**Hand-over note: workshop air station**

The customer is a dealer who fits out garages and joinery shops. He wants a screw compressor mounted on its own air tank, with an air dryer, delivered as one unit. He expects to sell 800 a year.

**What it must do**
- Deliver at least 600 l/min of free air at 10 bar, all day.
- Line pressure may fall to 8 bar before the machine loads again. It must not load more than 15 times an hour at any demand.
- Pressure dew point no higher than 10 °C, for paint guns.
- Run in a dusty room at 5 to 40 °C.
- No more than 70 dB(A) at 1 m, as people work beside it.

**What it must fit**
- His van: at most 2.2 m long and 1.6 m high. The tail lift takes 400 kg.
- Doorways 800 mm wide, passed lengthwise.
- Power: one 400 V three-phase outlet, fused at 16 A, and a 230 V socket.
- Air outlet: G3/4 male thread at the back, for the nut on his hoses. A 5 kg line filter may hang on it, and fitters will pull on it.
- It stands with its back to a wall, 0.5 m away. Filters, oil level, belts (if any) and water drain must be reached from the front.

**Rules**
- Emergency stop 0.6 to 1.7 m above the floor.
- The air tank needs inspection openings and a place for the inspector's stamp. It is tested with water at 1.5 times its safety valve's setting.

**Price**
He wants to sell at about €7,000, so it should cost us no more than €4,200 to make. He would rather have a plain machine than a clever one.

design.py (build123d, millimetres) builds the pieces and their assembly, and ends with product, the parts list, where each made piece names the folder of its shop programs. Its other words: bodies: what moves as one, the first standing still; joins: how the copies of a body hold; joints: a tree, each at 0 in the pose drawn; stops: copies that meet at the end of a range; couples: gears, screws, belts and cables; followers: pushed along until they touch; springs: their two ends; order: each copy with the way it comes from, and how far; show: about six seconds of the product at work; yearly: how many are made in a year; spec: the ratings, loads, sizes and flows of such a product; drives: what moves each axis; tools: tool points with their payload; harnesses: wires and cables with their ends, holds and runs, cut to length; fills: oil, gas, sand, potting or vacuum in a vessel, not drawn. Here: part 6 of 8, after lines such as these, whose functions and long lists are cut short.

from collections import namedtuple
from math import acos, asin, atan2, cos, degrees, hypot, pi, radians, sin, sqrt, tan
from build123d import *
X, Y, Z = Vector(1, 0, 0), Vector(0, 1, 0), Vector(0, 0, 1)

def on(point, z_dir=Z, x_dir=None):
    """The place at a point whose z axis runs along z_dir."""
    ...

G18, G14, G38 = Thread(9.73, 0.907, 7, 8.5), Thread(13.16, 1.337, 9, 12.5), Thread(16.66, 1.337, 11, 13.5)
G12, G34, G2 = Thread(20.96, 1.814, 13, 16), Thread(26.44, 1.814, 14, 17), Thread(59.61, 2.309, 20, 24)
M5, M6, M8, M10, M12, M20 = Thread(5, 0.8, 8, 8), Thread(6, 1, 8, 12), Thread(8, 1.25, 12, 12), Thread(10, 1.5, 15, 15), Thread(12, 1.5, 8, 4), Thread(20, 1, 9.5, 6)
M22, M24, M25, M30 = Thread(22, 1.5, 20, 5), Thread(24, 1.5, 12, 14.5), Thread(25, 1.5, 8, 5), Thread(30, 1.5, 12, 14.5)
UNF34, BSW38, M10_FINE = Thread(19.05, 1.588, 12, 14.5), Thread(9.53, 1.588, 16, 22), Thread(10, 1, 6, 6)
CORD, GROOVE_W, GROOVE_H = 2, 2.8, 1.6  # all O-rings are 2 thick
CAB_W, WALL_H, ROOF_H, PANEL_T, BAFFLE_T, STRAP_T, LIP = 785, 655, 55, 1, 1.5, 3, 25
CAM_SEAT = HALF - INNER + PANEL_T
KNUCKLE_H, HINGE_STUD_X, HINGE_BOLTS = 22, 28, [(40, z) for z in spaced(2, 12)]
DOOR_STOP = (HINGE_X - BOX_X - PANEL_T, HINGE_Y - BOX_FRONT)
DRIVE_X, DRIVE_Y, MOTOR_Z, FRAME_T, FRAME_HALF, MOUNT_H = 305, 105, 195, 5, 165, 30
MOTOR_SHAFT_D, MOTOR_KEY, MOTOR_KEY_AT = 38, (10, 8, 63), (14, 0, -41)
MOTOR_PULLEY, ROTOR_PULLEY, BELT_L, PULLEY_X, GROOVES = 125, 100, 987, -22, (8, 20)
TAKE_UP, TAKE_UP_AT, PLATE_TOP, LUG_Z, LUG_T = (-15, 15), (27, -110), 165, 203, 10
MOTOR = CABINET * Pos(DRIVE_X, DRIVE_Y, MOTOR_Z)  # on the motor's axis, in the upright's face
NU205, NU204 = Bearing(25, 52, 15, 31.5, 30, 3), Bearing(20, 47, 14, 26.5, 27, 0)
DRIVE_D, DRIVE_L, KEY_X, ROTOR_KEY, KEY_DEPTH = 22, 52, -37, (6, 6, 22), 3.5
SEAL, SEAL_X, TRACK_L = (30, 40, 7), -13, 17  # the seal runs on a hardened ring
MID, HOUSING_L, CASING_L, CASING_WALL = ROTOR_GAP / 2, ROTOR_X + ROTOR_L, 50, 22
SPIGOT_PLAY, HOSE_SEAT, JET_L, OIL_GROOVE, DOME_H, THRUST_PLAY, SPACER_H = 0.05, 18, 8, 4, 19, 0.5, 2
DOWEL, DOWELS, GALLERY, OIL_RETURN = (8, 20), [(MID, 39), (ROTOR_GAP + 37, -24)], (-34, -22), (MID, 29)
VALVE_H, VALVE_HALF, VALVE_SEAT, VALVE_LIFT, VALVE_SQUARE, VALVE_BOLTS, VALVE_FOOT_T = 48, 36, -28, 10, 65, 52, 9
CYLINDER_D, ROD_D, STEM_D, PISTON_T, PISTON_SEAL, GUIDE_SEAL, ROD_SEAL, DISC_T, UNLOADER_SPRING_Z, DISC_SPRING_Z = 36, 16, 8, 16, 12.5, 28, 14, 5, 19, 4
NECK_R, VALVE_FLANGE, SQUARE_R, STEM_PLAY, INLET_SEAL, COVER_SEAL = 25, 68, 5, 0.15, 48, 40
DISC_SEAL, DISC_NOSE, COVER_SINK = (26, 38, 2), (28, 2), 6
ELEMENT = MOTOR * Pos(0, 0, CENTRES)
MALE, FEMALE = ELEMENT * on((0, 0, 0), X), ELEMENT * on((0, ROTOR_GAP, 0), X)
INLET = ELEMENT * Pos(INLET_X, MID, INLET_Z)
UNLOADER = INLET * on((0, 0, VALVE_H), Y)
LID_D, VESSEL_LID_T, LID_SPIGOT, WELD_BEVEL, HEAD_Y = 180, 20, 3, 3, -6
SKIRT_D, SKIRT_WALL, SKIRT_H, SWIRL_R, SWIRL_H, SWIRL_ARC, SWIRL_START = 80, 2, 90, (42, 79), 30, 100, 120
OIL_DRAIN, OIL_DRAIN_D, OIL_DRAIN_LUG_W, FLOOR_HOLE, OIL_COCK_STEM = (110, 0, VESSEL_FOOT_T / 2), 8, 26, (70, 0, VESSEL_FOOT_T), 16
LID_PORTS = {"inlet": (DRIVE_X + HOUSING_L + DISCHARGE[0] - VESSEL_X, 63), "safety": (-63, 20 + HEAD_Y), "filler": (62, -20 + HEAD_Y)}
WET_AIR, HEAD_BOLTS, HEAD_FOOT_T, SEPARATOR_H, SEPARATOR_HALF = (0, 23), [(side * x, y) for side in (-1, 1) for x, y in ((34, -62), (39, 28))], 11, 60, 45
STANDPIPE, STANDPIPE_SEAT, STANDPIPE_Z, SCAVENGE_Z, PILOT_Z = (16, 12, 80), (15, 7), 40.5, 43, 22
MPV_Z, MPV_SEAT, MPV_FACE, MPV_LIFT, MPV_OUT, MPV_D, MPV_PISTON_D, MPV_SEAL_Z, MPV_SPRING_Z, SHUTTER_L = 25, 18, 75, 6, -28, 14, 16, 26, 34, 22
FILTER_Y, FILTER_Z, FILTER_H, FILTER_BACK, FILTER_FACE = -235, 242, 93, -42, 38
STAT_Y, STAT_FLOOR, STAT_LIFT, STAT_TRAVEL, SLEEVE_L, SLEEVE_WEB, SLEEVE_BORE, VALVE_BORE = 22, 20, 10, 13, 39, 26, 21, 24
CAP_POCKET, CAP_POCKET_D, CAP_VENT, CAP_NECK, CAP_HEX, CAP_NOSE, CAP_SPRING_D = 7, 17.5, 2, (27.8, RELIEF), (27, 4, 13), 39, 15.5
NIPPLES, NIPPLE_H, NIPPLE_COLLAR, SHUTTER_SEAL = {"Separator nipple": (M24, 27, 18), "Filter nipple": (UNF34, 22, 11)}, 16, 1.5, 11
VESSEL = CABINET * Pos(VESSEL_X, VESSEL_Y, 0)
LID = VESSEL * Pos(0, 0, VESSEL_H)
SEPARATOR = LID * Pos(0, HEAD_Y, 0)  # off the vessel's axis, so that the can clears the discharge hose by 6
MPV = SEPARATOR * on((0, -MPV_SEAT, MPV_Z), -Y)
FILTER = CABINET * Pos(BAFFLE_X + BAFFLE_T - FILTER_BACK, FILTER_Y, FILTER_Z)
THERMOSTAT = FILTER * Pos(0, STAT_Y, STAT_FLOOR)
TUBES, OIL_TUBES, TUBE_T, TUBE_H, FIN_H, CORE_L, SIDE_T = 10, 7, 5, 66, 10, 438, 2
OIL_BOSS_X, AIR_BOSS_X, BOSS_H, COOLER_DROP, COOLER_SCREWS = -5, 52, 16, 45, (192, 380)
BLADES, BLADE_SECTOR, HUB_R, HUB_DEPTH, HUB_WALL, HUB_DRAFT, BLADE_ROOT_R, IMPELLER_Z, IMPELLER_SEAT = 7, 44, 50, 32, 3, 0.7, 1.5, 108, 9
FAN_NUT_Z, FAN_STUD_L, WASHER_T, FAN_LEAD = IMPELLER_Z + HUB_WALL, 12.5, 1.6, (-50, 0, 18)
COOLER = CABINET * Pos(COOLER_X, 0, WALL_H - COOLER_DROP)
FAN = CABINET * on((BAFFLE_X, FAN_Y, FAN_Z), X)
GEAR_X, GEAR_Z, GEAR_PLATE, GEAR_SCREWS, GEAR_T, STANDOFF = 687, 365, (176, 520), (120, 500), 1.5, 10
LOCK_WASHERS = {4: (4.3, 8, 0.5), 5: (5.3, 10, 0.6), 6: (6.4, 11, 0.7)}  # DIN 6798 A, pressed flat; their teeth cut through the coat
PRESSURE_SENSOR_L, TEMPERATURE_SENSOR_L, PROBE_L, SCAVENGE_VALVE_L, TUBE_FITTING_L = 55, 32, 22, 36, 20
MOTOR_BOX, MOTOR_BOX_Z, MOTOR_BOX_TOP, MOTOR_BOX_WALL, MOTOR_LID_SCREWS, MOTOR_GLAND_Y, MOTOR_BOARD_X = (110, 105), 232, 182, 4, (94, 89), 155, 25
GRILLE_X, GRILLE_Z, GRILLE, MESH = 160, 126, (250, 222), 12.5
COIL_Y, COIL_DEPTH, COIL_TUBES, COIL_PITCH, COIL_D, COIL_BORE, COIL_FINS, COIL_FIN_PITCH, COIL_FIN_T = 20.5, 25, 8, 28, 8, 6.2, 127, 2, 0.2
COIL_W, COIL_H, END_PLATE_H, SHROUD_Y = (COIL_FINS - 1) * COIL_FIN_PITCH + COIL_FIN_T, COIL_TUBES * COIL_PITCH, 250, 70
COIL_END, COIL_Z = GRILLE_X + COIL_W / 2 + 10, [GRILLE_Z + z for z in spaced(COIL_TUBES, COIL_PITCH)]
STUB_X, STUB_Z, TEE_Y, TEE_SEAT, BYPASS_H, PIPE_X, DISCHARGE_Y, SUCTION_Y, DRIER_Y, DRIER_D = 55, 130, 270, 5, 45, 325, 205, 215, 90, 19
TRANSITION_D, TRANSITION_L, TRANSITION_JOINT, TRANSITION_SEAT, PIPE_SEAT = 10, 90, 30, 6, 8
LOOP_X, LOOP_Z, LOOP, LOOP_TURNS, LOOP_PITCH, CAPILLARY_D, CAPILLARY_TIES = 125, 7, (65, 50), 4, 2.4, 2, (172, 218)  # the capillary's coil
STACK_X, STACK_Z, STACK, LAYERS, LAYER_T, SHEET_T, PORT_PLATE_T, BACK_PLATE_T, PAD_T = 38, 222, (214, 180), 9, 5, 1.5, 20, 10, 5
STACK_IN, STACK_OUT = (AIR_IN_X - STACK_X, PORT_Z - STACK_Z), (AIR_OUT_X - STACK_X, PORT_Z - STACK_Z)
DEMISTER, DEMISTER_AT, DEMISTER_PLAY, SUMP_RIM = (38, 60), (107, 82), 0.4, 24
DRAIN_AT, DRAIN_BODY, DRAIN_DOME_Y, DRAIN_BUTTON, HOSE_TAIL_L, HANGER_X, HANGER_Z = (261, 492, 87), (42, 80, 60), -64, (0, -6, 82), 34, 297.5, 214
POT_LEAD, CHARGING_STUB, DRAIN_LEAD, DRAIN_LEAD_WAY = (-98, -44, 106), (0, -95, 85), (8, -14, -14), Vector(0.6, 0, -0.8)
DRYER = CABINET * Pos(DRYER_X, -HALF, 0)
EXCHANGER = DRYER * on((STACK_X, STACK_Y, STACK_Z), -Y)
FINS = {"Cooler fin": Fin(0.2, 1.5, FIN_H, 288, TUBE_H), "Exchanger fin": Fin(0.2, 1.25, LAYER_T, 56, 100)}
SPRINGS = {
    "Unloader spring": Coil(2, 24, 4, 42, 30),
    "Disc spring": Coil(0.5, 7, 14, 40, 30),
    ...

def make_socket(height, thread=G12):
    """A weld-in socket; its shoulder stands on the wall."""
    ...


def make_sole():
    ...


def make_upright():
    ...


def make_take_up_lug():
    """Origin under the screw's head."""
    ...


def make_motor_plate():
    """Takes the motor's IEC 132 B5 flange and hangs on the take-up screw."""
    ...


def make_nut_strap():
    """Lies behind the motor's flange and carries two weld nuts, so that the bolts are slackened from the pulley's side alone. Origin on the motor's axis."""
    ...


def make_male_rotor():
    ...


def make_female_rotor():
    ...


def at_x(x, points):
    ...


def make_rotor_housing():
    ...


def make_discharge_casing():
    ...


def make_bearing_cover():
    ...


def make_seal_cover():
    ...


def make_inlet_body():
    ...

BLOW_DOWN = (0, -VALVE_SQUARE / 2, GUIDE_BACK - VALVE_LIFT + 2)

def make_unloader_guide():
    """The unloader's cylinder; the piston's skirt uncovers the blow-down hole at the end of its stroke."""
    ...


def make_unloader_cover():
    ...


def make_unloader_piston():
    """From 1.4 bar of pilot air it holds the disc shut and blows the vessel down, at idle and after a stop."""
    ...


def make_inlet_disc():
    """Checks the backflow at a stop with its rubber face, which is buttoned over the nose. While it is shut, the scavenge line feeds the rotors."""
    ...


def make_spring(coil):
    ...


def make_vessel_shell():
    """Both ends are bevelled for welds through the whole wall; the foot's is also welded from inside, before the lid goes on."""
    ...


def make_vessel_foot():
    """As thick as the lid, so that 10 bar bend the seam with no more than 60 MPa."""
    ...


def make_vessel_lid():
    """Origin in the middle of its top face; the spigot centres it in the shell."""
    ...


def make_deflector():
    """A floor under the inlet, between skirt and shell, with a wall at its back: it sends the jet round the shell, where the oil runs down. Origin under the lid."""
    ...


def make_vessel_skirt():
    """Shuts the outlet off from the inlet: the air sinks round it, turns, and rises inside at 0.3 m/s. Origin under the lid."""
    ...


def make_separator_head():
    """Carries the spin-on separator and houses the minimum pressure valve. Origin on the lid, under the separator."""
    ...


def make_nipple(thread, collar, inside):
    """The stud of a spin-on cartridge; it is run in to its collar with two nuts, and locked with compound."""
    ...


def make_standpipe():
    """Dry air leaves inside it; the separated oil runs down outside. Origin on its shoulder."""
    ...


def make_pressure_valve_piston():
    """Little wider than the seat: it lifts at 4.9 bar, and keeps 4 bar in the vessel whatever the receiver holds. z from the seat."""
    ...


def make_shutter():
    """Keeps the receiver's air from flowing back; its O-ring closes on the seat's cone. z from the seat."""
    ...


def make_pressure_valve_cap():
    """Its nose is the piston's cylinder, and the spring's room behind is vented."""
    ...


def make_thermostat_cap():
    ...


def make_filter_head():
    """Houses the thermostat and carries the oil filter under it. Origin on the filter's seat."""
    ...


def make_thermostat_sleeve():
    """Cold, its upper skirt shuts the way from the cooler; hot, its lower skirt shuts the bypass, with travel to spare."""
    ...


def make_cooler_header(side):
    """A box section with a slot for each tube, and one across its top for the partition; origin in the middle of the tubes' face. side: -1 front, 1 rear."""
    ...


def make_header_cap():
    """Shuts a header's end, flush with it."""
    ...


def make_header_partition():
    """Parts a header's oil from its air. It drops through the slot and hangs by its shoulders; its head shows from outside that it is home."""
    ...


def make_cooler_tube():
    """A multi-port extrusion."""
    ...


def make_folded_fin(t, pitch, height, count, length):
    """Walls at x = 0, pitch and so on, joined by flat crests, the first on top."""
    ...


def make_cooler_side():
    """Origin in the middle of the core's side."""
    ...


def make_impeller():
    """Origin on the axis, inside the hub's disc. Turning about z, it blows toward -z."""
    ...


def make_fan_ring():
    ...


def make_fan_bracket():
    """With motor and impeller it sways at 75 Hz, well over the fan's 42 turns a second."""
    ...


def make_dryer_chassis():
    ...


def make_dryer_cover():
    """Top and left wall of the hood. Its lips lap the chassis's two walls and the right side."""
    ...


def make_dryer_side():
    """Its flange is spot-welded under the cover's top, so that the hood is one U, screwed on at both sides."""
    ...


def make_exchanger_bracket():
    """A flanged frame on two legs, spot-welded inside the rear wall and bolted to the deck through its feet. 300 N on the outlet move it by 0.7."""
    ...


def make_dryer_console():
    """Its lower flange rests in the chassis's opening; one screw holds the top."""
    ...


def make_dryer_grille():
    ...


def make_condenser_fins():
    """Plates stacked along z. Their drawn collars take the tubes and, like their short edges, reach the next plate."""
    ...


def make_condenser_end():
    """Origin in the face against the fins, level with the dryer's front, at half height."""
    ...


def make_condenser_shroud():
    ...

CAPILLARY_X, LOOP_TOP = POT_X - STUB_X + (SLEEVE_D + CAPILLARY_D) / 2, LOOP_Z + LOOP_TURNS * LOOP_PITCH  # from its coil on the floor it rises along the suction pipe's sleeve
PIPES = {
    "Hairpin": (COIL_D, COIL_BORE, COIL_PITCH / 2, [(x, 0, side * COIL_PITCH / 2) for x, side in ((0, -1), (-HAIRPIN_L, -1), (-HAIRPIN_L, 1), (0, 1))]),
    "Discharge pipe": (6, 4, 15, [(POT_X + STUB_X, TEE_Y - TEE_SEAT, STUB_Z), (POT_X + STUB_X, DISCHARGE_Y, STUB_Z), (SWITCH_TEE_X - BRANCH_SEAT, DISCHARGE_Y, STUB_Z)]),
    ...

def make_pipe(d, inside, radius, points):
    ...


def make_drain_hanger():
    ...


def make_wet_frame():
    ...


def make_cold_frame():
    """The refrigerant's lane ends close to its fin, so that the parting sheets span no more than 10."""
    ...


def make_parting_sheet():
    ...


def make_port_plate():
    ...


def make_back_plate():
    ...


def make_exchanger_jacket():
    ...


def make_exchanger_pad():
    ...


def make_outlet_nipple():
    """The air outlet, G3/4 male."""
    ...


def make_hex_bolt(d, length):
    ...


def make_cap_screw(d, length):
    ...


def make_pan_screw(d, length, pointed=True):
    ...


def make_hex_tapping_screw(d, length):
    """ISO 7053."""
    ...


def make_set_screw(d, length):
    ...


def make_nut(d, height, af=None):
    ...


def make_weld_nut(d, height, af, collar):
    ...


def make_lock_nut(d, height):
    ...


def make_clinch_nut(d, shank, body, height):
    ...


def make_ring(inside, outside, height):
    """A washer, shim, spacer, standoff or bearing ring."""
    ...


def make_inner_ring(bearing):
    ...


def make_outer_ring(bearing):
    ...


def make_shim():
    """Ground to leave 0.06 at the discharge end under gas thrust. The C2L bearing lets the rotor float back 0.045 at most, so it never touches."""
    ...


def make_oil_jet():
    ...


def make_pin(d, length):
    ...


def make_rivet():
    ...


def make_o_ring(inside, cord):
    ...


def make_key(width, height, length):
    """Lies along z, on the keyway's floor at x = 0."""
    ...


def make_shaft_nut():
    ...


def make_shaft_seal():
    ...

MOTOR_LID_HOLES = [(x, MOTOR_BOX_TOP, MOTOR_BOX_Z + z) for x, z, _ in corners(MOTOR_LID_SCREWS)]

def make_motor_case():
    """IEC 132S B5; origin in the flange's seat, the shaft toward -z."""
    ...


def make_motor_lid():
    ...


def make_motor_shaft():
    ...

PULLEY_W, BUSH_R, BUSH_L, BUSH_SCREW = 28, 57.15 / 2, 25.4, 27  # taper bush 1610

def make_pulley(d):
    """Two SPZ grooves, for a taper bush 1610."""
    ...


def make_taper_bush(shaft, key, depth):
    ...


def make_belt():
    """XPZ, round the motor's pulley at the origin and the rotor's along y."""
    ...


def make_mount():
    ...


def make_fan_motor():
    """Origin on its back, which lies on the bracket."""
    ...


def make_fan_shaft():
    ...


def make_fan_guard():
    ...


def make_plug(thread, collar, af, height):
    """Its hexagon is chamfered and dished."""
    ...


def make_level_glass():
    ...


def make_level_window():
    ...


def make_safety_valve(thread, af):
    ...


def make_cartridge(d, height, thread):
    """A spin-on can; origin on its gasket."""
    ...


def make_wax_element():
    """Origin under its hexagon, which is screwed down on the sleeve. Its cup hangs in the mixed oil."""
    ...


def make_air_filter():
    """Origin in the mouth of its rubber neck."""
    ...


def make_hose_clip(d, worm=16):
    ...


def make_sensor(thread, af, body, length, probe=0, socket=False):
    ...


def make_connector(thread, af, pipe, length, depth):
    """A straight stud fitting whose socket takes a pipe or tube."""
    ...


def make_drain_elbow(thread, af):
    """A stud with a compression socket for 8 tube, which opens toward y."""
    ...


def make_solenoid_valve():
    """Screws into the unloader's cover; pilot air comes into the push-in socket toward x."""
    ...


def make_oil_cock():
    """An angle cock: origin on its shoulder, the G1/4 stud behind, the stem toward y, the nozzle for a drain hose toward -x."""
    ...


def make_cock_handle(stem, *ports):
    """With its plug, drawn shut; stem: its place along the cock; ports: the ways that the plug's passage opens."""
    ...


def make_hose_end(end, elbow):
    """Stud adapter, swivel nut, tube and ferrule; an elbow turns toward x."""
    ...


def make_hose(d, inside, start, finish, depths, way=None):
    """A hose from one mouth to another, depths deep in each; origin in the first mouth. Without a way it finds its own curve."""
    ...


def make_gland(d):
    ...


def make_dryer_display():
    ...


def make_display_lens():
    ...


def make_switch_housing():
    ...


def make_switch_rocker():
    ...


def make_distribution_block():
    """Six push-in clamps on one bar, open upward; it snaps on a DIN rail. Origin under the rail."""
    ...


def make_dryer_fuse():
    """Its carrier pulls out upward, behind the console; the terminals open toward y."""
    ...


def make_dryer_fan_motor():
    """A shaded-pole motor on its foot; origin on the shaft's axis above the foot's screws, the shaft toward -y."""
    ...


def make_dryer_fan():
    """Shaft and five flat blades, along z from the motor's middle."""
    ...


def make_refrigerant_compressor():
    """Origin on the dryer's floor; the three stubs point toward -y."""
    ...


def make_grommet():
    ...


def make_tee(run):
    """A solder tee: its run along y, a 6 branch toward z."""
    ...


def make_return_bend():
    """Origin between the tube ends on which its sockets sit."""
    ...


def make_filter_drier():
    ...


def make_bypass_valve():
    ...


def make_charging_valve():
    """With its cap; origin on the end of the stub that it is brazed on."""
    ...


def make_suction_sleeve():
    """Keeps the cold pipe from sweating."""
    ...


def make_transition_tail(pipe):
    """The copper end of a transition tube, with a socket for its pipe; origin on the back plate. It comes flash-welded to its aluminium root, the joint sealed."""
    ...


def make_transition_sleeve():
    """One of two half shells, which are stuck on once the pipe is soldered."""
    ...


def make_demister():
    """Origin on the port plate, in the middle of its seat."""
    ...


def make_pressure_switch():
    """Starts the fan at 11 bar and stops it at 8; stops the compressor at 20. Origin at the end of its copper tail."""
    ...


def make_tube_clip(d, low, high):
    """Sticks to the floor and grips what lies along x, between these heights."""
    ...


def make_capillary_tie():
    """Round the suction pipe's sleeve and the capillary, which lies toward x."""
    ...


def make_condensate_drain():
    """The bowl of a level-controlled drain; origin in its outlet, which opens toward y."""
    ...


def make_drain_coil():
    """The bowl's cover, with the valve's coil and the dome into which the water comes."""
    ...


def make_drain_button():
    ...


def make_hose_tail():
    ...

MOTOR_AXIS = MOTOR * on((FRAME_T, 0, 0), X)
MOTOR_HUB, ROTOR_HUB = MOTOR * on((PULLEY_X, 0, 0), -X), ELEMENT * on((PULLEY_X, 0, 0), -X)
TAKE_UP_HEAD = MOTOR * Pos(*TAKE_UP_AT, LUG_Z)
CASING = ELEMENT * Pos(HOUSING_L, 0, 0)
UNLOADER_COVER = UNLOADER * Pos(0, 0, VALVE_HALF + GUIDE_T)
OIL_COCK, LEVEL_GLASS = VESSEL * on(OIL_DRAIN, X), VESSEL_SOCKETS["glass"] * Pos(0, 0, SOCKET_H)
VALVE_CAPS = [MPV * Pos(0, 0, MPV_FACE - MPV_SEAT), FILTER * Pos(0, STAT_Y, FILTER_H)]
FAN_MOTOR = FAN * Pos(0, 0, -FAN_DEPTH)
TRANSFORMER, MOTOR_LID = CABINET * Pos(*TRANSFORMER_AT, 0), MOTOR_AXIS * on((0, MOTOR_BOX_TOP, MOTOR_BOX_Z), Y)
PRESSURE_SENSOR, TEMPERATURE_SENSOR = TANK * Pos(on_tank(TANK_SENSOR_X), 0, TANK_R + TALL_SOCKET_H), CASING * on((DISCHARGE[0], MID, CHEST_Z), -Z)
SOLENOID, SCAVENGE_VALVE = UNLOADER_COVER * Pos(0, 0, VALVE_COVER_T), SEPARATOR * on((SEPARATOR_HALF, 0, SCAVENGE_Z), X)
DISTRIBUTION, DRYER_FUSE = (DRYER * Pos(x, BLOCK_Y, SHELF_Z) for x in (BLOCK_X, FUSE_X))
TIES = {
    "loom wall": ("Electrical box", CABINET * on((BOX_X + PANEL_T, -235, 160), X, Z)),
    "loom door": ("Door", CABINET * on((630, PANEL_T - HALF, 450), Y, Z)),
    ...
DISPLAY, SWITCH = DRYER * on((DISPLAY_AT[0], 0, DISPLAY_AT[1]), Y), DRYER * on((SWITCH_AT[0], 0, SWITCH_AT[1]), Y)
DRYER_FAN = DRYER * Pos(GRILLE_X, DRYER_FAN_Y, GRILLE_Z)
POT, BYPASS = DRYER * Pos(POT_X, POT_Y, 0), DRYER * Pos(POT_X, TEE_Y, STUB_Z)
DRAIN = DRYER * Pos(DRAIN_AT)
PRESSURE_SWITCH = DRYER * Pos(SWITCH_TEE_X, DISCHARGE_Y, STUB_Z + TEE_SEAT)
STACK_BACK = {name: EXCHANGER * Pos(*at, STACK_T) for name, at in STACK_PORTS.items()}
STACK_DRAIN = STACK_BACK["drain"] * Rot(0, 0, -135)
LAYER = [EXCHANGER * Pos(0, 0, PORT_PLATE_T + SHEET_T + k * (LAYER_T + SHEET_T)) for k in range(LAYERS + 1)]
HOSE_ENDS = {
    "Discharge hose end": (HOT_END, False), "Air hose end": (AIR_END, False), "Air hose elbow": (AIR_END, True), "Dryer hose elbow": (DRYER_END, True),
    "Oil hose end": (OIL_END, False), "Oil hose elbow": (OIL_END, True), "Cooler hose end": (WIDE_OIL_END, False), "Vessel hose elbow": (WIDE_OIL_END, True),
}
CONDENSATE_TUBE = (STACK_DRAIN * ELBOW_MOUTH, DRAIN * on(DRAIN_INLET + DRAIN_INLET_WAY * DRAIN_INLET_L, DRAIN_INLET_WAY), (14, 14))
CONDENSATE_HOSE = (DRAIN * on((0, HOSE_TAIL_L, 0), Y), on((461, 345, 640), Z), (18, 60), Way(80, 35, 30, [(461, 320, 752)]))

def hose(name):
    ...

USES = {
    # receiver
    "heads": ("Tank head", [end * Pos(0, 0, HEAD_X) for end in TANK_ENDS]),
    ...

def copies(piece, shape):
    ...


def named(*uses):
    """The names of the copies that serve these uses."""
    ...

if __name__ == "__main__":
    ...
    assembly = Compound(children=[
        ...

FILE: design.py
        *copies("Small gland", make_gland(12)),  # Small gland
        *copies("Small gland nut", make_nut(12, 4, 15)),  # Small gland nut

        *copies("Rubber mount", make_mount()),  # Rubber mount
        MOTOR * make_sole(),  # Sole-1
        MOTOR * make_upright(),  # Upright-1
        TAKE_UP_HEAD * make_take_up_lug(),  # Take-up lug-1
        MOTOR * make_motor_plate(),  # Motor plate-1
        *copies("Nut strap", make_nut_strap()),  # Nut strap
        TAKE_UP_HEAD * make_hex_bolt(10, 70),  # Take-up screw-1
        TAKE_UP_HEAD * on((0, 0, -LUG_T - 0.1), -Z) * make_lock_nut(10, 8.4),  # Take-up collar-1
        MOTOR * on((*TAKE_UP_AT, PLATE_TOP - FRAME_T), -Z) * make_weld_nut(10, 8, 17, 12.4),  # Take-up nut-1
        MOTOR_AXIS * make_motor_case(),  # Motor case-1
        MOTOR_LID * make_motor_lid(),  # Motor lid-1
        MOTOR_AXIS * make_motor_shaft(),  # Motor shaft-1
        MOTOR_AXIS * Pos(MOTOR_KEY_AT) * make_key(*MOTOR_KEY),  # Motor key-1
        MOTOR_HUB * make_pulley(MOTOR_PULLEY),  # Motor pulley-1
        MOTOR_HUB * make_taper_bush(MOTOR_SHAFT_D, MOTOR_KEY[0], 3.3),  # Motor bush-1
        MALE * Pos(DRIVE_D / 2 - KEY_DEPTH, 0, KEY_X) * make_key(*ROTOR_KEY),  # Rotor key-1
        ROTOR_HUB * make_pulley(ROTOR_PULLEY),  # Rotor pulley-1
        ROTOR_HUB * make_taper_bush(DRIVE_D, ROTOR_KEY[0], 2.8),  # Rotor bush-1
        *copies("Bush screw", make_set_screw(9.53, 16)),  # Bush screw
        *copies("Belt", make_belt()),  # Belt

        ELEMENT * make_rotor_housing(),  # Rotor housing-1
        CASING * make_discharge_casing(),  # Discharge casing-1
        CASING * Pos(CASING_L, 0, 0) * make_bearing_cover(),  # Bearing cover-1
        ELEMENT * make_seal_cover(),  # Seal cover-1
        MALE * make_male_rotor(),  # Male rotor-1
        FEMALE * make_female_rotor(),  # Female rotor-1
        MALE * Pos(0, 0, NU205.x) * make_inner_ring(NU205),  # Drive bearing inner-1
        MALE * Pos(0, 0, NU205.x) * make_outer_ring(NU205),  # Drive bearing outer-1
        *copies("Roller bearing inner", make_inner_ring(NU204)),  # Roller bearing inner
        *copies("Roller bearing outer", make_outer_ring(NU204)),  # Roller bearing outer
        *copies("Thrust bearing inner", make_inner_ring(NU204)),  # Thrust bearing inner
        *copies("Thrust bearing outer", make_outer_ring(NU204)),  # Thrust bearing outer
        *copies("Rotor shim", make_shim()),  # Rotor shim
        *copies("Bearing spacer", make_ring(NU204.outside - 8, NU204.outside - 0.4, SPACER_H)),  # Bearing spacer
        *copies("Oil jet", make_oil_jet()),  # Oil jet
        *copies("Shaft nut", make_shaft_nut()),  # Shaft nut
        MALE * Pos(0, 0, NU205.x - TRACK_L) * make_inner_ring(NU205._replace(race=SEAL[0], width=TRACK_L)),  # Seal track-1
        MALE * Pos(0, 0, SEAL_X) * make_shaft_seal(),  # Shaft seal-1
        TEMPERATURE_SENSOR * make_sensor(G12, 27, 16, TEMPERATURE_SENSOR_L, 18, True),  # Temperature sensor-1

        INLET * make_inlet_body(),  # Inlet body-1
        UNLOADER * make_unloader_guide(),  # Unloader guide-1
        UNLOADER_COVER * make_unloader_cover(),  # Unloader cover-1
        UNLOADER * make_unloader_piston(),  # Unloader piston-1
        UNLOADER * make_inlet_disc(),  # Inlet disc-1
        UNLOADER * Pos(0, 0, VALVE_SEAT) * make_ring(*DISC_SEAL),  # Inlet disc seal-1
        UNLOADER * Pos(0, 0, UNLOADER_SPRING_Z) * make_spring(SPRINGS["Unloader spring"]),  # Unloader spring-1
        UNLOADER * Pos(0, 0, DISC_SPRING_Z) * make_spring(SPRINGS["Disc spring"]),  # Disc spring-1
        INLET * Pos(0, 0, GROOVE_H / 2) * make_o_ring(INLET_SEAL, CORD),  # Inlet seal-1
        UNLOADER * Pos(0, 0, GUIDE_SEAL) * make_o_ring(46, CORD),  # Unloader guide seal-1
        UNLOADER_COVER * Pos(0, 0, -PISTON_SEAL) * make_o_ring(32, CORD),  # Unloader seal-1
        UNLOADER * Pos(0, 0, ROD_SEAL) * make_o_ring(12.5, CORD),  # Unloader rod seal-1
        UNLOADER_COVER * Pos(0, 0, GROOVE_H / 2) * make_o_ring(COVER_SEAL, CORD),  # Unloader cover seal-1
        SOLENOID * make_solenoid_valve(),  # Solenoid valve-1
        UNLOADER * on(BLOW_DOWN, -Y) * make_connector(G18, 13, 6, 22, 8),  # Silencer-1
        UNLOADER * on((0, 0, -VALVE_HALF - 2), -Z) * make_air_filter(),  # Air filter-1
        UNLOADER * Pos(0, 0, -VALVE_HALF - 15) * make_hose_clip(50),  # Air filter clip-1

        VESSEL * make_vessel_shell(),  # Vessel shell-1
        VESSEL * make_vessel_foot(),  # Vessel foot-1
        LID * make_vessel_lid(),  # Vessel lid-1
        LID * Pos(0, 0, -VESSEL_LID_T) * Rot(0, 0, SWIRL_START) * make_deflector(),  # Deflector-1
        LID * Pos(0, 0, -VESSEL_LID_T) * make_vessel_skirt(),  # Vessel skirt-1
        LEVEL_GLASS * make_level_glass(),  # Level glass-1
        LEVEL_GLASS * make_level_window(),  # Level glass window-1

        OIL_COCK * make_oil_cock(),  # Oil cock-1
        OIL_COCK * make_cock_handle(OIL_COCK_STEM, -X, Z),  # Oil cock handle-1
        LID * Pos(*LID_PORTS["filler"], 0) * make_plug(G12, 27, 19, 12),  # Oil plug-1
        LID * Pos(*LID_PORTS["safety"], 0) * make_safety_valve(G12, 22),  # Vessel safety valve-1
        SEPARATOR * make_separator_head(),  # Separator head-1
        SEPARATOR * Pos(*WET_AIR, GROOVE_H / 2) * make_o_ring(18, CORD),  # Head seal-1
        SEPARATOR * Pos(0, 0, SEPARATOR_H) * make_nipple(*NIPPLES["Separator nipple"]),  # Separator nipple-1
        SEPARATOR * Pos(0, 0, STANDPIPE_Z) * make_standpipe(),  # Standpipe-1
        SEPARATOR * Pos(0, 0, SEPARATOR_H) * make_cartridge(93, 210, M24),  # Separator-1
        MPV * make_pressure_valve_piston(),  # Pressure valve piston-1
        MPV * Pos(0, 0, MPV_SEAL_Z) * make_o_ring(12.5, CORD),  # Pressure valve seal-1
        MPV * make_shutter(),  # Shutter-1
        MPV * Pos(0, 0, -CORD / 2) * make_o_ring(SHUTTER_SEAL, CORD),  # Shutter seal-1
        MPV * Pos(0, 0, SHUTTER_L) * make_spring(SPRINGS["Shutter spring"]),  # Shutter spring-1
        MPV * Pos(0, 0, MPV_SPRING_Z) * make_spring(SPRINGS["Pressure valve spring"]),  # Pressure valve spring-1
        VALVE_CAPS[0] * make_pressure_valve_cap(),  # Pressure valve cap-1
        *copies("Cap seal", make_o_ring(27, CORD)),  # Cap seal
        SCAVENGE_VALVE * make_connector(G18, 14, 6, SCAVENGE_VALVE_L, 14),  # Scavenge valve-1
        *copies("Tube fitting", make_connector(G18, 13, 6, TUBE_FITTING_L, 14)),  # Tube fitting

        FILTER * make_filter_head(),  # Filter head-1
        FILTER * on((0, 0, 0), -Z) * make_nipple(*NIPPLES["Filter nipple"]),  # Filter nipple-1
        FILTER * on((0, 0, 0), -Z) * make_cartridge(76, 123, UNF34),  # Oil filter-1
        THERMOSTAT * Pos(0, 0, STAT_TRAVEL) * make_thermostat_sleeve(),  # Thermostat sleeve-1
        THERMOSTAT * make_spring(SPRINGS["Thermostat spring"]),  # Thermostat spring-1
        THERMOSTAT * Pos(0, 0, STAT_TRAVEL + SLEEVE_WEB) * make_wax_element(),  # Wax element-1
        FILTER * Pos(0, STAT_Y, FILTER_H + CAP_POCKET - 40) * make_pin(3, 40),  # Wax element pin-1
        VALVE_CAPS[1] * make_thermostat_cap(),  # Thermostat cap-1

        COOLER * Pos(0, -CORE_L / 2, 0) * make_cooler_header(-1),  # Front header-1
        COOLER * Pos(0, CORE_L / 2, 0) * make_cooler_header(1),  # Rear header-1
        *copies("Header cap", make_header_cap()),  # Header cap
        *copies("Header partition", make_header_partition()),  # Header partition
        *copies("Cooler boss", make_socket(BOSS_H)),  # Cooler boss
        *copies("Cooler tube", make_cooler_tube()),  # Cooler tube
        *copies("Cooler fin", make_folded_fin(*FINS["Cooler fin"])),  # Cooler fin
        *copies("Cooler side", make_cooler_side()),  # Cooler side
        FAN * make_fan_ring(),  # Fan ring-1
        FAN * make_fan_bracket(),  # Fan bracket-1
        FAN_MOTOR * make_fan_motor(),  # Fan motor-1
        FAN_MOTOR * make_fan_shaft(),  # Fan shaft-1
        FAN_MOTOR * Pos(0, 0, IMPELLER_Z) * make_impeller(),  # Impeller-1
        FAN * Pos(0, 0, BAFFLE_T) * make_fan_guard(),  # Fan guard-1

        *copies("Discharge hose end", make_hose_end(*HOSE_ENDS["Discharge hose end"])),  # Discharge hose end
        *copies("Air hose end", make_hose_end(*HOSE_ENDS["Air hose end"])),  # Air hose end
        *copies("Air hose elbow", make_hose_end(*HOSE_ENDS["Air hose elbow"])),  # Air hose elbow
        *copies("Dryer hose elbow", make_hose_end(*HOSE_ENDS["Dryer hose elbow"])),  # Dryer hose elbow
        *copies("Oil hose end", make_hose_end(*HOSE_ENDS["Oil hose end"])),  # Oil hose end
        *copies("Oil hose elbow", make_hose_end(*HOSE_ENDS["Oil hose elbow"])),  # Oil hose elbow
        *copies("Cooler hose end", make_hose_end(*HOSE_ENDS["Cooler hose end"])),  # Cooler hose end
        *copies("Vessel hose elbow", make_hose_end(*HOSE_ENDS["Vessel hose elbow"])),  # Vessel hose elbow
        hose("Discharge hose"),  # Discharge hose-1
        hose("Separator hose"),  # Separator hose-1
        hose("Delivery hose"),  # Delivery hose-1
        hose("Dryer hose"),  # Dryer hose-1
        hose("Oil feed hose"),  # Oil feed hose-1
        hose("Hot oil hose"),  # Hot oil hose-1
        hose("Cool oil hose"),  # Cool oil hose-1
        hose("Injection hose"),  # Injection hose-1

        DRYER * make_dryer_chassis(),  # Dryer chassis-1
        DRYER * make_exchanger_bracket(),  # Exchanger bracket-1
        DRYER * make_dryer_cover(),  # Dryer cover-1
        DRYER * make_dryer_side(),  # Dryer side-1
        DRYER * make_dryer_console(),  # Dryer console-1
        DRYER * make_dryer_grille(),  # Dryer grille-1
        DISPLAY * make_dryer_display(),  # Dryer display-1
        DISPLAY * make_display_lens(),  # Dryer display lens-1
        SWITCH * make_switch_housing(),  # Dryer switch-1
        SWITCH * make_switch_rocker(),  # Dryer switch rocker-1
        *copies("Line distribution block", make_distribution_block()),  # Line distribution block
        *copies("Neutral distribution block", make_distribution_block()),  # Neutral distribution block
        *copies("Earth distribution block", make_distribution_block()),  # Earth distribution block
        DRYER_FUSE * make_dryer_fuse(),  # Dryer fuse-1
        DRYER * on((GRILLE_X - COIL_W / 2, COIL_Y, GRILLE_Z), X) * make_condenser_fins(),  # Condenser fins-1
        *copies("Condenser end", make_condenser_end()),  # Condenser end
        *copies("Hairpin", make_pipe(*PIPES["Hairpin"])),  # Hairpin
        *copies("Return bend", make_return_bend()),  # Return bend
        DRYER * make_condenser_shroud(),  # Condenser shroud-1
        DRYER_FAN * make_dryer_fan_motor(),  # Dryer fan motor-1
        DRYER_FAN * on((0, 0, 0), -Y) * make_dryer_fan(),  # Dryer fan-1
        POT * make_refrigerant_compressor(),  # Refrigerant compressor-1
        POT * on(CHARGING_STUB, -Y) * make_charging_valve(),  # Charging valve-1
        *copies("Grommet", make_grommet()),  # Grommet
        *copies("Discharge tee", make_tee(6)),  # Discharge tee
        PRESSURE_SWITCH * make_pressure_switch(),  # Pressure switch-1
        BYPASS * Pos(-STUB_X, 0, 0) * make_tee(8),  # Suction tee-1
        BYPASS * Pos(0, 0, BYPASS_H) * make_bypass_valve(),  # Bypass valve-1
        *copies("Bypass pipe", make_pipe(*PIPES["Bypass pipe"])),  # Bypass pipe
        DRYER * make_pipe(*PIPES["Discharge pipe"]),  # Discharge pipe-1
        DRYER * make_pipe(*PIPES["Condenser pipe"]),  # Condenser pipe-1
        DRYER * make_pipe(*PIPES["Liquid pipe"]),  # Liquid pipe-1
        DRYER * make_pipe(*PIPES["Capillary"]),  # Capillary-1
        DRYER * make_pipe(*PIPES["Suction pipe"]),  # Suction pipe-1
        DRYER * make_suction_sleeve(),  # Suction sleeve-1
        DRYER * on((PIPE_X, DRIER_Y, COIL_Z[0]), Y) * make_filter_drier(),  # Filter drier-1
        DRYER * on((PIPE_X, DRIER_Y + 50, PANEL_T), Z, Y) * make_tube_clip(DRIER_D, COIL_Z[0] - PANEL_T, COIL_Z[0] - PANEL_T),  # Drier clip-1
        *copies("Capillary clip", make_tube_clip(CAPILLARY_D, LOOP_Z - PANEL_T, LOOP_TOP - PANEL_T)),  # Capillary clip
        *copies("Capillary tie", make_capillary_tie()),  # Capillary tie
        EXCHANGER * make_port_plate(),  # Port plate-1
        *copies("Parting sheet", make_parting_sheet()),  # Parting sheet
        *copies("Wet frame", make_wet_frame()),  # Wet frame
        *copies("Cold frame", make_cold_frame()),  # Cold frame
        *copies("Exchanger fin", make_folded_fin(*FINS["Exchanger fin"])),  # Exchanger fin
        LAYER[-1] * make_back_plate(),  # Back plate-1
        EXCHANGER * make_exchanger_jacket(),  # Exchanger jacket-1
        EXCHANGER * make_exchanger_pad(),  # Exchanger pad-1
        *copies("Spacer", make_ring(6.4, 12, PAD_T)),  # Spacer
        EXCHANGER * Pos(*DEMISTER_AT, PORT_PLATE_T) * make_demister(),  # Demister-1
        STACK_BACK["liquid"] * Pos(0, 0, -TRANSITION_SEAT) * make_ring(TRANSITION_D - 3, TRANSITION_D, TRANSITION_SEAT + TRANSITION_JOINT),  # Liquid transition root-1
        STACK_BACK["liquid"] * make_transition_tail(CAPILLARY_D),  # Liquid transition tail-1
        STACK_BACK["suction"] * Pos(0, 0, -TRANSITION_SEAT) * make_ring(TRANSITION_D - 3, TRANSITION_D, TRANSITION_SEAT + TRANSITION_JOINT),  # Suction transition root-1
        STACK_BACK["suction"] * make_transition_tail(PIPES["Suction pipe"][0]),  # Suction transition tail-1
        *copies("Transition sleeve", make_transition_sleeve()),  # Transition sleeve
        STACK_BACK["probe"] * make_sensor(G14, 17, 10, PROBE_L, 20),  # Dew point probe-1
        STACK_DRAIN * make_drain_elbow(G14, 17),  # Condensate elbow-1
        CONDENSATE_TUBE[0] * make_hose(8, 6, *CONDENSATE_TUBE),  # Condensate tube-1
        DRYER * make_drain_hanger(),  # Drain hanger-1
        DRAIN * make_condensate_drain(),  # Condensate drain-1
        DRAIN * make_drain_coil(),  # Drain coil-1
        DRAIN * on(DRAIN_BUTTON, Y) * make_drain_button(),  # Drain test button-1
        DRAIN * on((0, 0, 0), Y) * make_hose_tail(),  # Hose tail-1
        CONDENSATE_HOSE[0] * make_hose(13, 10, *CONDENSATE_HOSE),  # Condensate hose-1
        DRAIN * on((0, 20, 0), Y) * make_hose_clip(13, 9),  # Condensate hose clip-1
        EXCHANGER * on((*STACK_OUT, 0), -Z) * make_outlet_nipple(),  # Outlet nipple-1

        *copies("Tapping screw", make_pan_screw(4.2, 9.5)),  # Tapping screw
        *copies("Hex tapping screw", make_hex_tapping_screw(4.2, 9.5)),  # Hex tapping screw
        *copies("Small tapping screw", make_pan_screw(2.9, 9.5)),  # Small tapping screw
        *copies("Bolt M5x8", make_hex_bolt(5, 8)),  # Bolt M5x8
        *copies("Bolt M5x10", make_hex_bolt(5, 10)),  # Bolt M5x10
        *copies("Bolt M5x16", make_hex_bolt(5, 16)),  # Bolt M5x16
        *copies("Bolt M6x16", make_hex_bolt(6, 16)),  # Bolt M6x16
        *copies("Bolt M6x20", make_hex_bolt(6, 20)),  # Bolt M6x20
        *copies("Bolt M8x16", make_hex_bolt(8, 16)),  # Bolt M8x16
        *copies("Bolt M8x30", make_hex_bolt(8, 30)),  # Bolt M8x30
        *copies("Bolt M10x20", make_hex_bolt(10, 20)),  # Bolt M10x20
        *copies("Bolt M12x40", make_hex_bolt(12, 40)),  # Bolt M12x40
        *copies("Cap screw M6x20", make_cap_screw(6, 20)),  # Cap screw M6x20
        *copies("Cap screw M6x45", make_cap_screw(6, 45)),  # Cap screw M6x45
        *copies("Cap screw M8x20", make_cap_screw(8, 20)),  # Cap screw M8x20
        *copies("Cap screw M8x80", make_cap_screw(8, 80)),  # Cap screw M8x80
        *copies("Panel peg", make_cap_screw(5, 6)),  # Panel peg
        *copies("Nut M4", make_nut(4, 3.2)),  # Nut M4
        *copies("Nut M6", make_nut(6, 5.2)),  # Nut M6
        *copies("Nut M10", make_nut(10, 8.4)),  # Nut M10
        *copies("Lock nut M6", make_lock_nut(6, 5.2)),  # Lock nut M6
        *copies("Lock nut M8", make_lock_nut(8, 6.8)),  # Lock nut M8
        *copies("Weld nut M6", make_weld_nut(6, 5, 11, 7.9)),  # Weld nut M6
        *copies("Weld nut M8", make_weld_nut(8, 6.5, 14, 10.4)),  # Weld nut M8
        *copies("Weld nut M12", make_weld_nut(12, 10, 19, 14.8)),  # Weld nut M12
        *copies("Clinch nut M5", make_clinch_nut(5, 0.9, 8.7, 2)),  # Clinch nut M5
        *copies("Clinch nut M8", make_clinch_nut(8, 1.4, 12.7, 5.5)),  # Clinch nut M8
        *copies("Wide washer M6", make_ring(6.4, 18, WASHER_T)),  # Wide washer M6
        *copies("Washer M8", make_ring(8.4, 16, WASHER_T)),  # Washer M8
        *copies("Washer M12", make_ring(13, 24, 2.5)),  # Washer M12
        *copies("Lock washer M4", make_ring(*LOCK_WASHERS[4])),  # Lock washer M4
        *copies("Lock washer M5", make_ring(*LOCK_WASHERS[5])),  # Lock washer M5
        *copies("Lock washer M6", make_ring(*LOCK_WASHERS[6])),  # Lock washer M6
        *copies("Stud M4", make_pin(4, 10)),  # Stud M4
        *copies("Stud M6", make_pin(6, 15)),  # Stud M6
        *copies("Long stud M6", make_pin(6, 30)),  # Long stud M6
        *copies("Standoff", make_ring(5, 7.1, STANDOFF)),  # Standoff
        *copies("Dowel", make_pin(*DOWEL)),  # Dowel
        *copies("Rivet", make_rivet()),  # Rivet
    ])


# ======== Product

def made(folder, material, finish, **more):
    return {"folder": folder, "material": material, "finish": finish, **more}


def bought(name, finish=None, **more):
    return {"bought": name, **({"finish": finish} if finish else {}), **more}


def screwed(male, thread, z0, z1):
    return {"male": male, "d": thread.d, "pitch": thread.pitch, "from": [0, 0, z0], "to": [0, 0, z1]}


def stud(thread):
    return [screwed(True, thread, 0, -thread.stud)]


def tapped(d, pitch, points, way, depth):
    return [{"male": False, "d": d, "pitch": pitch, "from": list(p), "to": list(Vector(p) + way * depth)} for p in points]


def point(place, *local):
    return [round(v, 3) for v in (place * Pos(*local)).position]


def axis(place):
    return [round(v, 4) for v in place.z_axis.direction]


def one(*pieces):
    """The copies of these names; a name without a number means the only copy."""
    return [p if p[0] == "@" or p.rpartition("-")[2].isdigit() else p + "-1" for p in pieces]


def device_copy(name):
    return named(name)[0] if name in USES else name + "-1"


def join(kind, piece, *others):
    return [[*one(piece), other, kind] for other in one(*others)]


def pairs(kind, first, second):
    return [[a, b, kind] for a, b in zip(first, second)]


def put(way, travel, *pieces, **more):
    return {"put": one(*pieces), "from": list(way), "travel": travel, **more}


def lead(path, *pieces):
    return {"put": one(*pieces), "path": [list(move) for move in path]}


def laid(*pieces):
    # Hoses, tubes, sleeves and tape are bent into place. Hoses come crimped, and go on by their swivel nuts
    return {"put": one(*pieces), "in_place": "threaded"}


def fit(*uses, travel=20):
    """Steps that bring the copies of these uses in along their own axes."""
    steps = {}
    for use in uses:
        for name, place in zip(named(use), USES[use][1]):
            steps.setdefault((use, *axis(place)), []).append(name)
    return [put(key[1:], travel, *names) for key, names in steps.items()]


def washered(*uses):
    return [f"{use} washers" for use in uses] + list(uses)


def tie_uses(piece):
    return [f"{name} tie" for name, (on_piece, _) in TIES.items() if on_piece == piece]


def ties_on(piece):
    return fit(*tie_uses(piece), travel=6)


def glands(*names):
    return fit(*[f"{name} gland{nut}" for nut in ("", " nut") for name in names], travel=12)


def group(name, first, *steps):
    return {"group": name, "steps": [{"put": one(first)}, *steps]}


def hinge(name, parent, place, way=None, **more):
    return {"name": name, "type": "hinge", "on": parent, "moves": name, "at": point(place), "axis": list(way or axis(place)), **more}


def slide(name, parent, place, way=None, **more):
    return {**hinge(name, parent, place, way, **more), "type": "slide"}


def stop(joint, at, *between):
    return {"joint": joint, "at": at, "between": one(*between)}


def spring(name, place, z, first, second):
    return {"copy": name + "-1", "from": [first, point(place, 0, 0, z)], "to": [second, point(place, 0, 0, z + SPRINGS[name].fitted)]}


P355, S235, DC01, DX51D, BAR, IRON = "pressure vessel steel P355", "mild steel S235", "steel DC01", "galvanised steel DX51D", "free-cutting steel 11SMnPb30", "cast iron"
ALU, PROFILE, CLAD, BRASS, FKM = "aluminium 6061-T6", "aluminium 6063-T6", "aluminium 3003 brazing sheet", "brass C360", "rubber FKM"
BLACK, GREY, BLUE, FRAME, CASTING = "#1d1d1c paint", "#adb0b8 paint", "#036eb0 paint", "#55585e paint", "#74777c paint"
ZINC, RED, FOAM, SWITCHGEAR = "zinc steel", "#d2232a plastic", "#303030 rubber", "#d5d6d2 plastic"
HOSE = {"finish": "black rubber", "material": "rubber HNBR", "flexible": True}
AIR_HOSE, OIL_HOSE = (f"compact wire-braided hose SAE 100R17 DN{size} 150 C, least bend radius {radius}" for size, radius in ((12, 90), (10, 65)))
MAIN_MOTOR = "induction motor IEC 132S B5 400 V 5500 W 2920 rpm"
COOLING_MOTOR = "three-phase fan motor 400 V 150 W 2500 rpm"
DRYER_MOTOR = "shaded-pole fan motor 230 V 10 W 1300 rpm with 200 blade and basket guard"
DRAIN_UNIT = "level-controlled condensate drain 230 V 2 W"
LIQUID_TRANSITION, SUCTION_TRANSITION = (f"flash-welded aluminium-copper transition tube 10, socket {pipe}" for pipe in (2, 8))
POTENTIAL_BLOCK = "one-potential rail distribution block 450 V 17.5 A, 6 joined push-in clamps 1.5 mm2"
THRUST_BEARING = "four-point ball bearing QJ204 C2L 20x47x14"
BUSH_THREADS = tapped(BSW38.d, BSW38.pitch, [(0, y, PULLEY_W) for y in (-BUSH_SCREW, BUSH_SCREW)], -Z, BSW38.port)

PIECES = {
    # receiver
    "Tank shell": made("tank_shell", P355, BLACK),
    "Tank head": made("tank_head", P355, BLACK),
    "Backing ring": made("backing_ring", S235, "steel"),
    "Girth seam": bought("submerged-arc filler wire S2, melted into the seam", BLACK, material=S235),
    "End seam": bought("MAG filler wire G3Si1, melted round the end socket", BLACK, material=S235),
    "Valve seam": bought("MAG filler wire G3Si1, melted round the top socket", BLACK, material=S235),
    "Plate seam": bought("MAG filler wire G3Si1, melted along the rating plate", BLACK, material=S235),
    "End socket": made("end_socket", S235, BLACK),
    "Socket": made("socket", S235, BLACK),
    "Tall socket": made("tall_socket", S235, BLACK),
    "Valve socket": made("valve_socket", S235, BLACK),
    "Riser": made("riser", S235, BLACK),
    "Foot": made("foot", S235, BLACK),
    "Saddle": made("saddle", S235, BLACK),
    "Rating plate": made("rating_plate", S235, "#3c3c3c paint"),
    "Stamp boss": made("stamp_boss", S235, BLACK),
    "Drain bracket": made("drain_bracket", DC01, "#b4b6b2 paint"),
    "End plug": bought("hexagon plug G2 with seal", ZINC, threads=stud(G2)),
    "Tank safety valve": bought("safety valve G3/8 11 bar", "brass", material="brass", threads=stud(G38)),
    "Pressure sensor": bought("pressure transmitter G1/2 0-16 bar 4-20 mA", "stainless steel", grams=110, threads=stud(G12)),
    "Tank drain elbow": bought("compression elbow G1/2 x 8", "nickel", material="brass", threads=stud(G12)),
    "Tank drain tube": bought("polyamide tube 8x6, 19 bar", "black plastic", material="PA12", flexible=True),
    "Drain cock": bought("bulkhead drain cock G1/4 x 8", "nickel", material="brass", threads=[screwed(True, G14, 0, -12)]),
    "Drain cock handle": bought("bulkhead drain cock G1/4 x 8", RED, grams=15),
    "Drain cock nut": bought("lock nut G1/4", "nickel", material="brass", threads=[screwed(False, G14, 0, 5)]),
    "Ball valve": bought("ball valve G1/2 PN25", "nickel", material="brass", threads=[screwed(False, G12, -26, -12.5), screwed(False, G12, 26, 12.5)]),
    "Ball valve lever": bought("ball valve G1/2 PN25", "#d2232a paint"),
    # deck and cabinet
    "Deck": made("deck", S235, BLACK),
    "Edge trim": bought("edge trim clip profile 12 x 5.5", "black rubber", material="rubber EPDM", flexible=True),
    "Left panel": made("left_panel", DC01, GREY),
    "Right panel": made("right_panel", DC01, GREY),
    "Rear panel": made("rear_panel", DC01, GREY),
    "Roof": made("roof", DC01, GREY),
    "Exhaust wall": made("exhaust_wall", DC01, GREY),
    "Exhaust end": made("exhaust_end", DC01, GREY),
    "Exhaust lining": bought("self-adhesive foam tape 50 x 3", FOAM, material="foam", flexible=True),
    "Front panel": made("front_panel", DC01, BLUE),
    "Door": made("door", DC01, GREY),
    "Baffle": made("baffle", DC01, BLACK),
    "Electrical box": made("electrical_box", DC01, GREY),
    "Panel stop": made("panel_stop", DC01, GREY),
    "Door sill": made("door_sill", DC01, BLACK),
    "Door lintel": made("door_sill", DC01, GREY),
    "Door seal": bought("self-adhesive foam tape 10 x 3", FOAM, material="foam"),
    "Hinge seal": bought("self-adhesive foam tape 10 x 4", FOAM, material="foam"),
    "Baffle seal": bought("self-adhesive foam strip 12 x 20", FOAM, material="foam"),
    "Left lining": made("left_lining", "foam", FOAM),
    "Right lining": made("right_lining", "foam", FOAM),
    "Rear lining": made("rear_lining", "foam", FOAM),
    "Front lining": made("front_lining", "foam", FOAM),
    "Roof lining": made("roof_lining", "foam", FOAM),
    "Latch housing": bought("quarter-turn latch, double bit 5", ZINC, material="zinc", threads=[screwed(True, M22, 0, 27)]),
    "Latch insert": bought("quarter-turn latch, double bit 5", "brass", material="brass", threads=tapped(5, 0.8, [(0, 0, CAM_SEAT + 2.9)], -Z, 10.9)),
    "Latch cam": bought("latch cam 30", ZINC),
    "Lock housing": bought("quarter-turn cabinet lock", "black plastic", material="PA6-GF30", threads=[screwed(True, M22, 0, 27)]),
    "Lock insert": bought("quarter-turn cabinet lock", "chrome", material="zinc", threads=tapped(5, 0.8, [(0, 0, CAM_SEAT + 2.9)], -Z, 10.9)),
    "Panel nut": bought("panel nut M22x1.5", ZINC, threads=[screwed(False, M22, 0, 5)]),
    "Hinge leaf": bought("corner hinge 41", BLACK, material="zinc", threads=tapped(5, 0.8, at_x(-DOOR_STOP[0], HINGE_BOLTS), X, DOOR_STOP[0])),
    "Hinge block": bought("corner hinge 41", BLACK, material="zinc"),
    # controls and switchgear
    "Bezel": made("bezel", "ABS", "#4b4d5c plastic"),
    "Controller front": made("controller_front", "PC-ABS V0", "#b9bab8 plastic"),
    "Controller window": made("controller_window", "acrylic", "#1e2022 plastic"),
    "Keypad": made("keypad", "silicone", "black rubber"),
    "Controller board": made("controller_board", "FR4", "green plastic"),
    "Controller back": made("controller_back", "PC-ABS V0", "black plastic"),
    "Stop disc": bought("yellow legend disc 60", "#ecd821 plastic", material="PVC"),
    "Stop housing": bought("emergency stop button 22 mm, twist release", "black plastic", material="PA6", threads=[screwed(True, M22, 0, 20)]),
    "Stop button": bought("emergency stop button 22 mm, twist release", RED, material="PA6"),
    "Contact block": bought("clip-on contact block 1 NC 24 V 6 A", "black plastic", material="PA6", grams=35),
    "Mounting plate": made("mounting_plate", DX51D, ZINC),
    "Rail": bought("DIN rail 35 x 7.5 x 144", ZINC),
    "Duct": bought("slotted wiring duct 25 x 60 x 480", "grey plastic", material="PVC"),
    "Door switch": bought("plunger door switch 250 V 6 A, 1 NO", "black plastic", material="PA6", grams=30),
    "Door switch plunger": bought("plunger door switch 250 V 6 A, 1 NO", "grey plastic", material="acetal (POM)"),
    "Star bridge": bought("insulated plug-in 3-pole star jumper, pitch 9", "black plastic", grams=8),
    "Duct cover": bought("clip-on duct cover 25 x 480", "grey plastic", material="PVC"),
    "Isolator": bought("lockable isolating circuit breaker 3-pole 400 V 16 A, curve D", SWITCHGEAR, material="PA6", grams=330),
    "Fan breaker": bought("motor-protective circuit breaker 3-pole 400 V 0.25-0.4 A", SWITCHGEAR, material="PA6", grams=250),
    "Primary fuse holder": bought("fuse terminal 2-pole with fuses 6.3x32 500 V 0.315 A, slow", SWITCHGEAR, material="PA6", grams=50),
    "Earth block": bought("rail earth block 8 x 4 mm2", "#9ac42c plastic", material="PA6", grams=56),
    "Control fuse holder": bought("fuse holder with fuse 10x38 500 V 2 A", SWITCHGEAR, material="PA6", grams=60),
    "Contactor": bought("contactor 400 V 9 A with 1 NC, coil 24 V AC", "#3a3d40 plastic", material="PA6", grams=320),
    "Overload relay": bought("thermal overload relay 400 V 5.5-8 A on rail base", SWITCHGEAR, material="PA6", grams=190),
    "Phase relay": bought("phase sequence relay 400 V 2 W", SWITCHGEAR, material="PA6", grams=80),
    "Transformer": bought("control transformer 400 V / 24 V 63 VA", "dark grey paint", grams=1300),
    "Terminal": bought("rail terminal 4 mm2", "grey plastic", material="PA6", grams=9),
    "Earth terminal": bought("rail earth terminal 4 mm2", "#9ac42c plastic", material="PA6", grams=14),
    "End bracket": bought("snap-on end bracket for DIN rail", "dark grey plastic", material="PA6"),
    "Tie base": bought("self-adhesive cable tie base 20 x 20", "#c9cacc plastic", material="PA6"),
    "Cable clip": bought("P-clip DIN 3016 6 x 12 with silicone lining", "stainless steel", grams=5),
    "Large gland": bought("cable gland M25x1.5", "grey plastic", material="PA6", threads=stud(M25)),
    "Large gland nut": bought("gland nut M25x1.5", "grey plastic", material="PA6", threads=[screwed(False, M25, 0, 5)]),
    "Small gland": bought("cable gland M12x1.5", "grey plastic", material="PA6", threads=stud(M12)),
    "Small gland nut": bought("gland nut M12x1.5", "grey plastic", material="PA6", threads=[screwed(False, M12, 0, 4)]),
    # belt drive
    "Rubber mount": bought("rubber mount 40 x 30 with two studs M8", "black rubber", grams=85, threads=[screwed(True, M8, 0, -12), screwed(True, M8, MOUNT_H, MOUNT_H + 18)]),
    "Sole": made("sole", S235, FRAME),
    "Upright": made("upright", S235, FRAME),
    "Take-up lug": made("take_up_lug", S235, FRAME),

    "Motor plate": made("motor_plate", S235, FRAME),
    "Take-up screw": bought("ISO4017 M10x70"),
    "Take-up collar": bought("ISO7040 M10"),
    "Take-up nut": bought("weld nut DIN 929 M10", "steel", material=S235, threads=tapped(10, 1.5, [(0, 0, 0)], Z, 8)),
    "Motor case": bought(MAIN_MOTOR, "#35617f paint", material="aluminium", grams=37000, threads=tapped(5, 0.8, MOTOR_LID_HOLES, -Y, 12) + tapped(25, 1.5, [(-MOTOR_BOX[0] / 2, MOTOR_GLAND_Y, MOTOR_BOX_Z)], X, MOTOR_BOX_WALL)),
    "Motor lid": bought("terminal box lid IEC 132 with gasket", "#35617f paint", material="aluminium"),
    "Motor shaft": bought(MAIN_MOTOR, "steel"),
    "Motor key": bought("parallel key DIN 6885 10x8x63", "steel"),
    "Motor pulley": bought(f"V pulley 2 SPZ {MOTOR_PULLEY} for taper bush 1610", "blackened steel", material=IRON, threads=BUSH_THREADS),
    "Motor bush": bought("taper bush 1610 x 38", "steel", material=IRON),
    "Rotor key": bought("parallel key DIN 6885 6x6x22", "steel"),
    "Rotor pulley": bought(f"V pulley 2 SPZ {ROTOR_PULLEY} for taper bush 1610", "blackened steel", material=IRON, threads=BUSH_THREADS),
    "Rotor bush": bought("taper bush 1610 x 22", "steel", material=IRON),
    "Bush screw": bought("set screw 3/8 BSW x 5/8", "blackened steel", threads=stud(BSW38)),
    "Belt": bought(f"V belt XPZ {BELT_L}", "black rubber", material="rubber CR"),
    # screw element
    "Rotor housing": made("rotor_housing", IRON, CASTING),
    "Discharge casing": made("discharge_casing", IRON, CASTING),
    "Bearing cover": made("bearing_cover", IRON, CASTING),
    "Seal cover": made("seal_cover", IRON, CASTING),
    "Male rotor": made("male_rotor", "steel C45", "steel"),
    "Female rotor": made("female_rotor", "steel C45", "steel"),
    "Drive bearing inner": bought("cylindrical roller bearing NU205 25x52x15", "steel"),
    "Drive bearing outer": bought("cylindrical roller bearing NU205 25x52x15", "steel", grams=100),
    "Roller bearing inner": bought("cylindrical roller bearing NU204 20x47x14", "steel"),
    "Roller bearing outer": bought("cylindrical roller bearing NU204 20x47x14", "steel", grams=85),
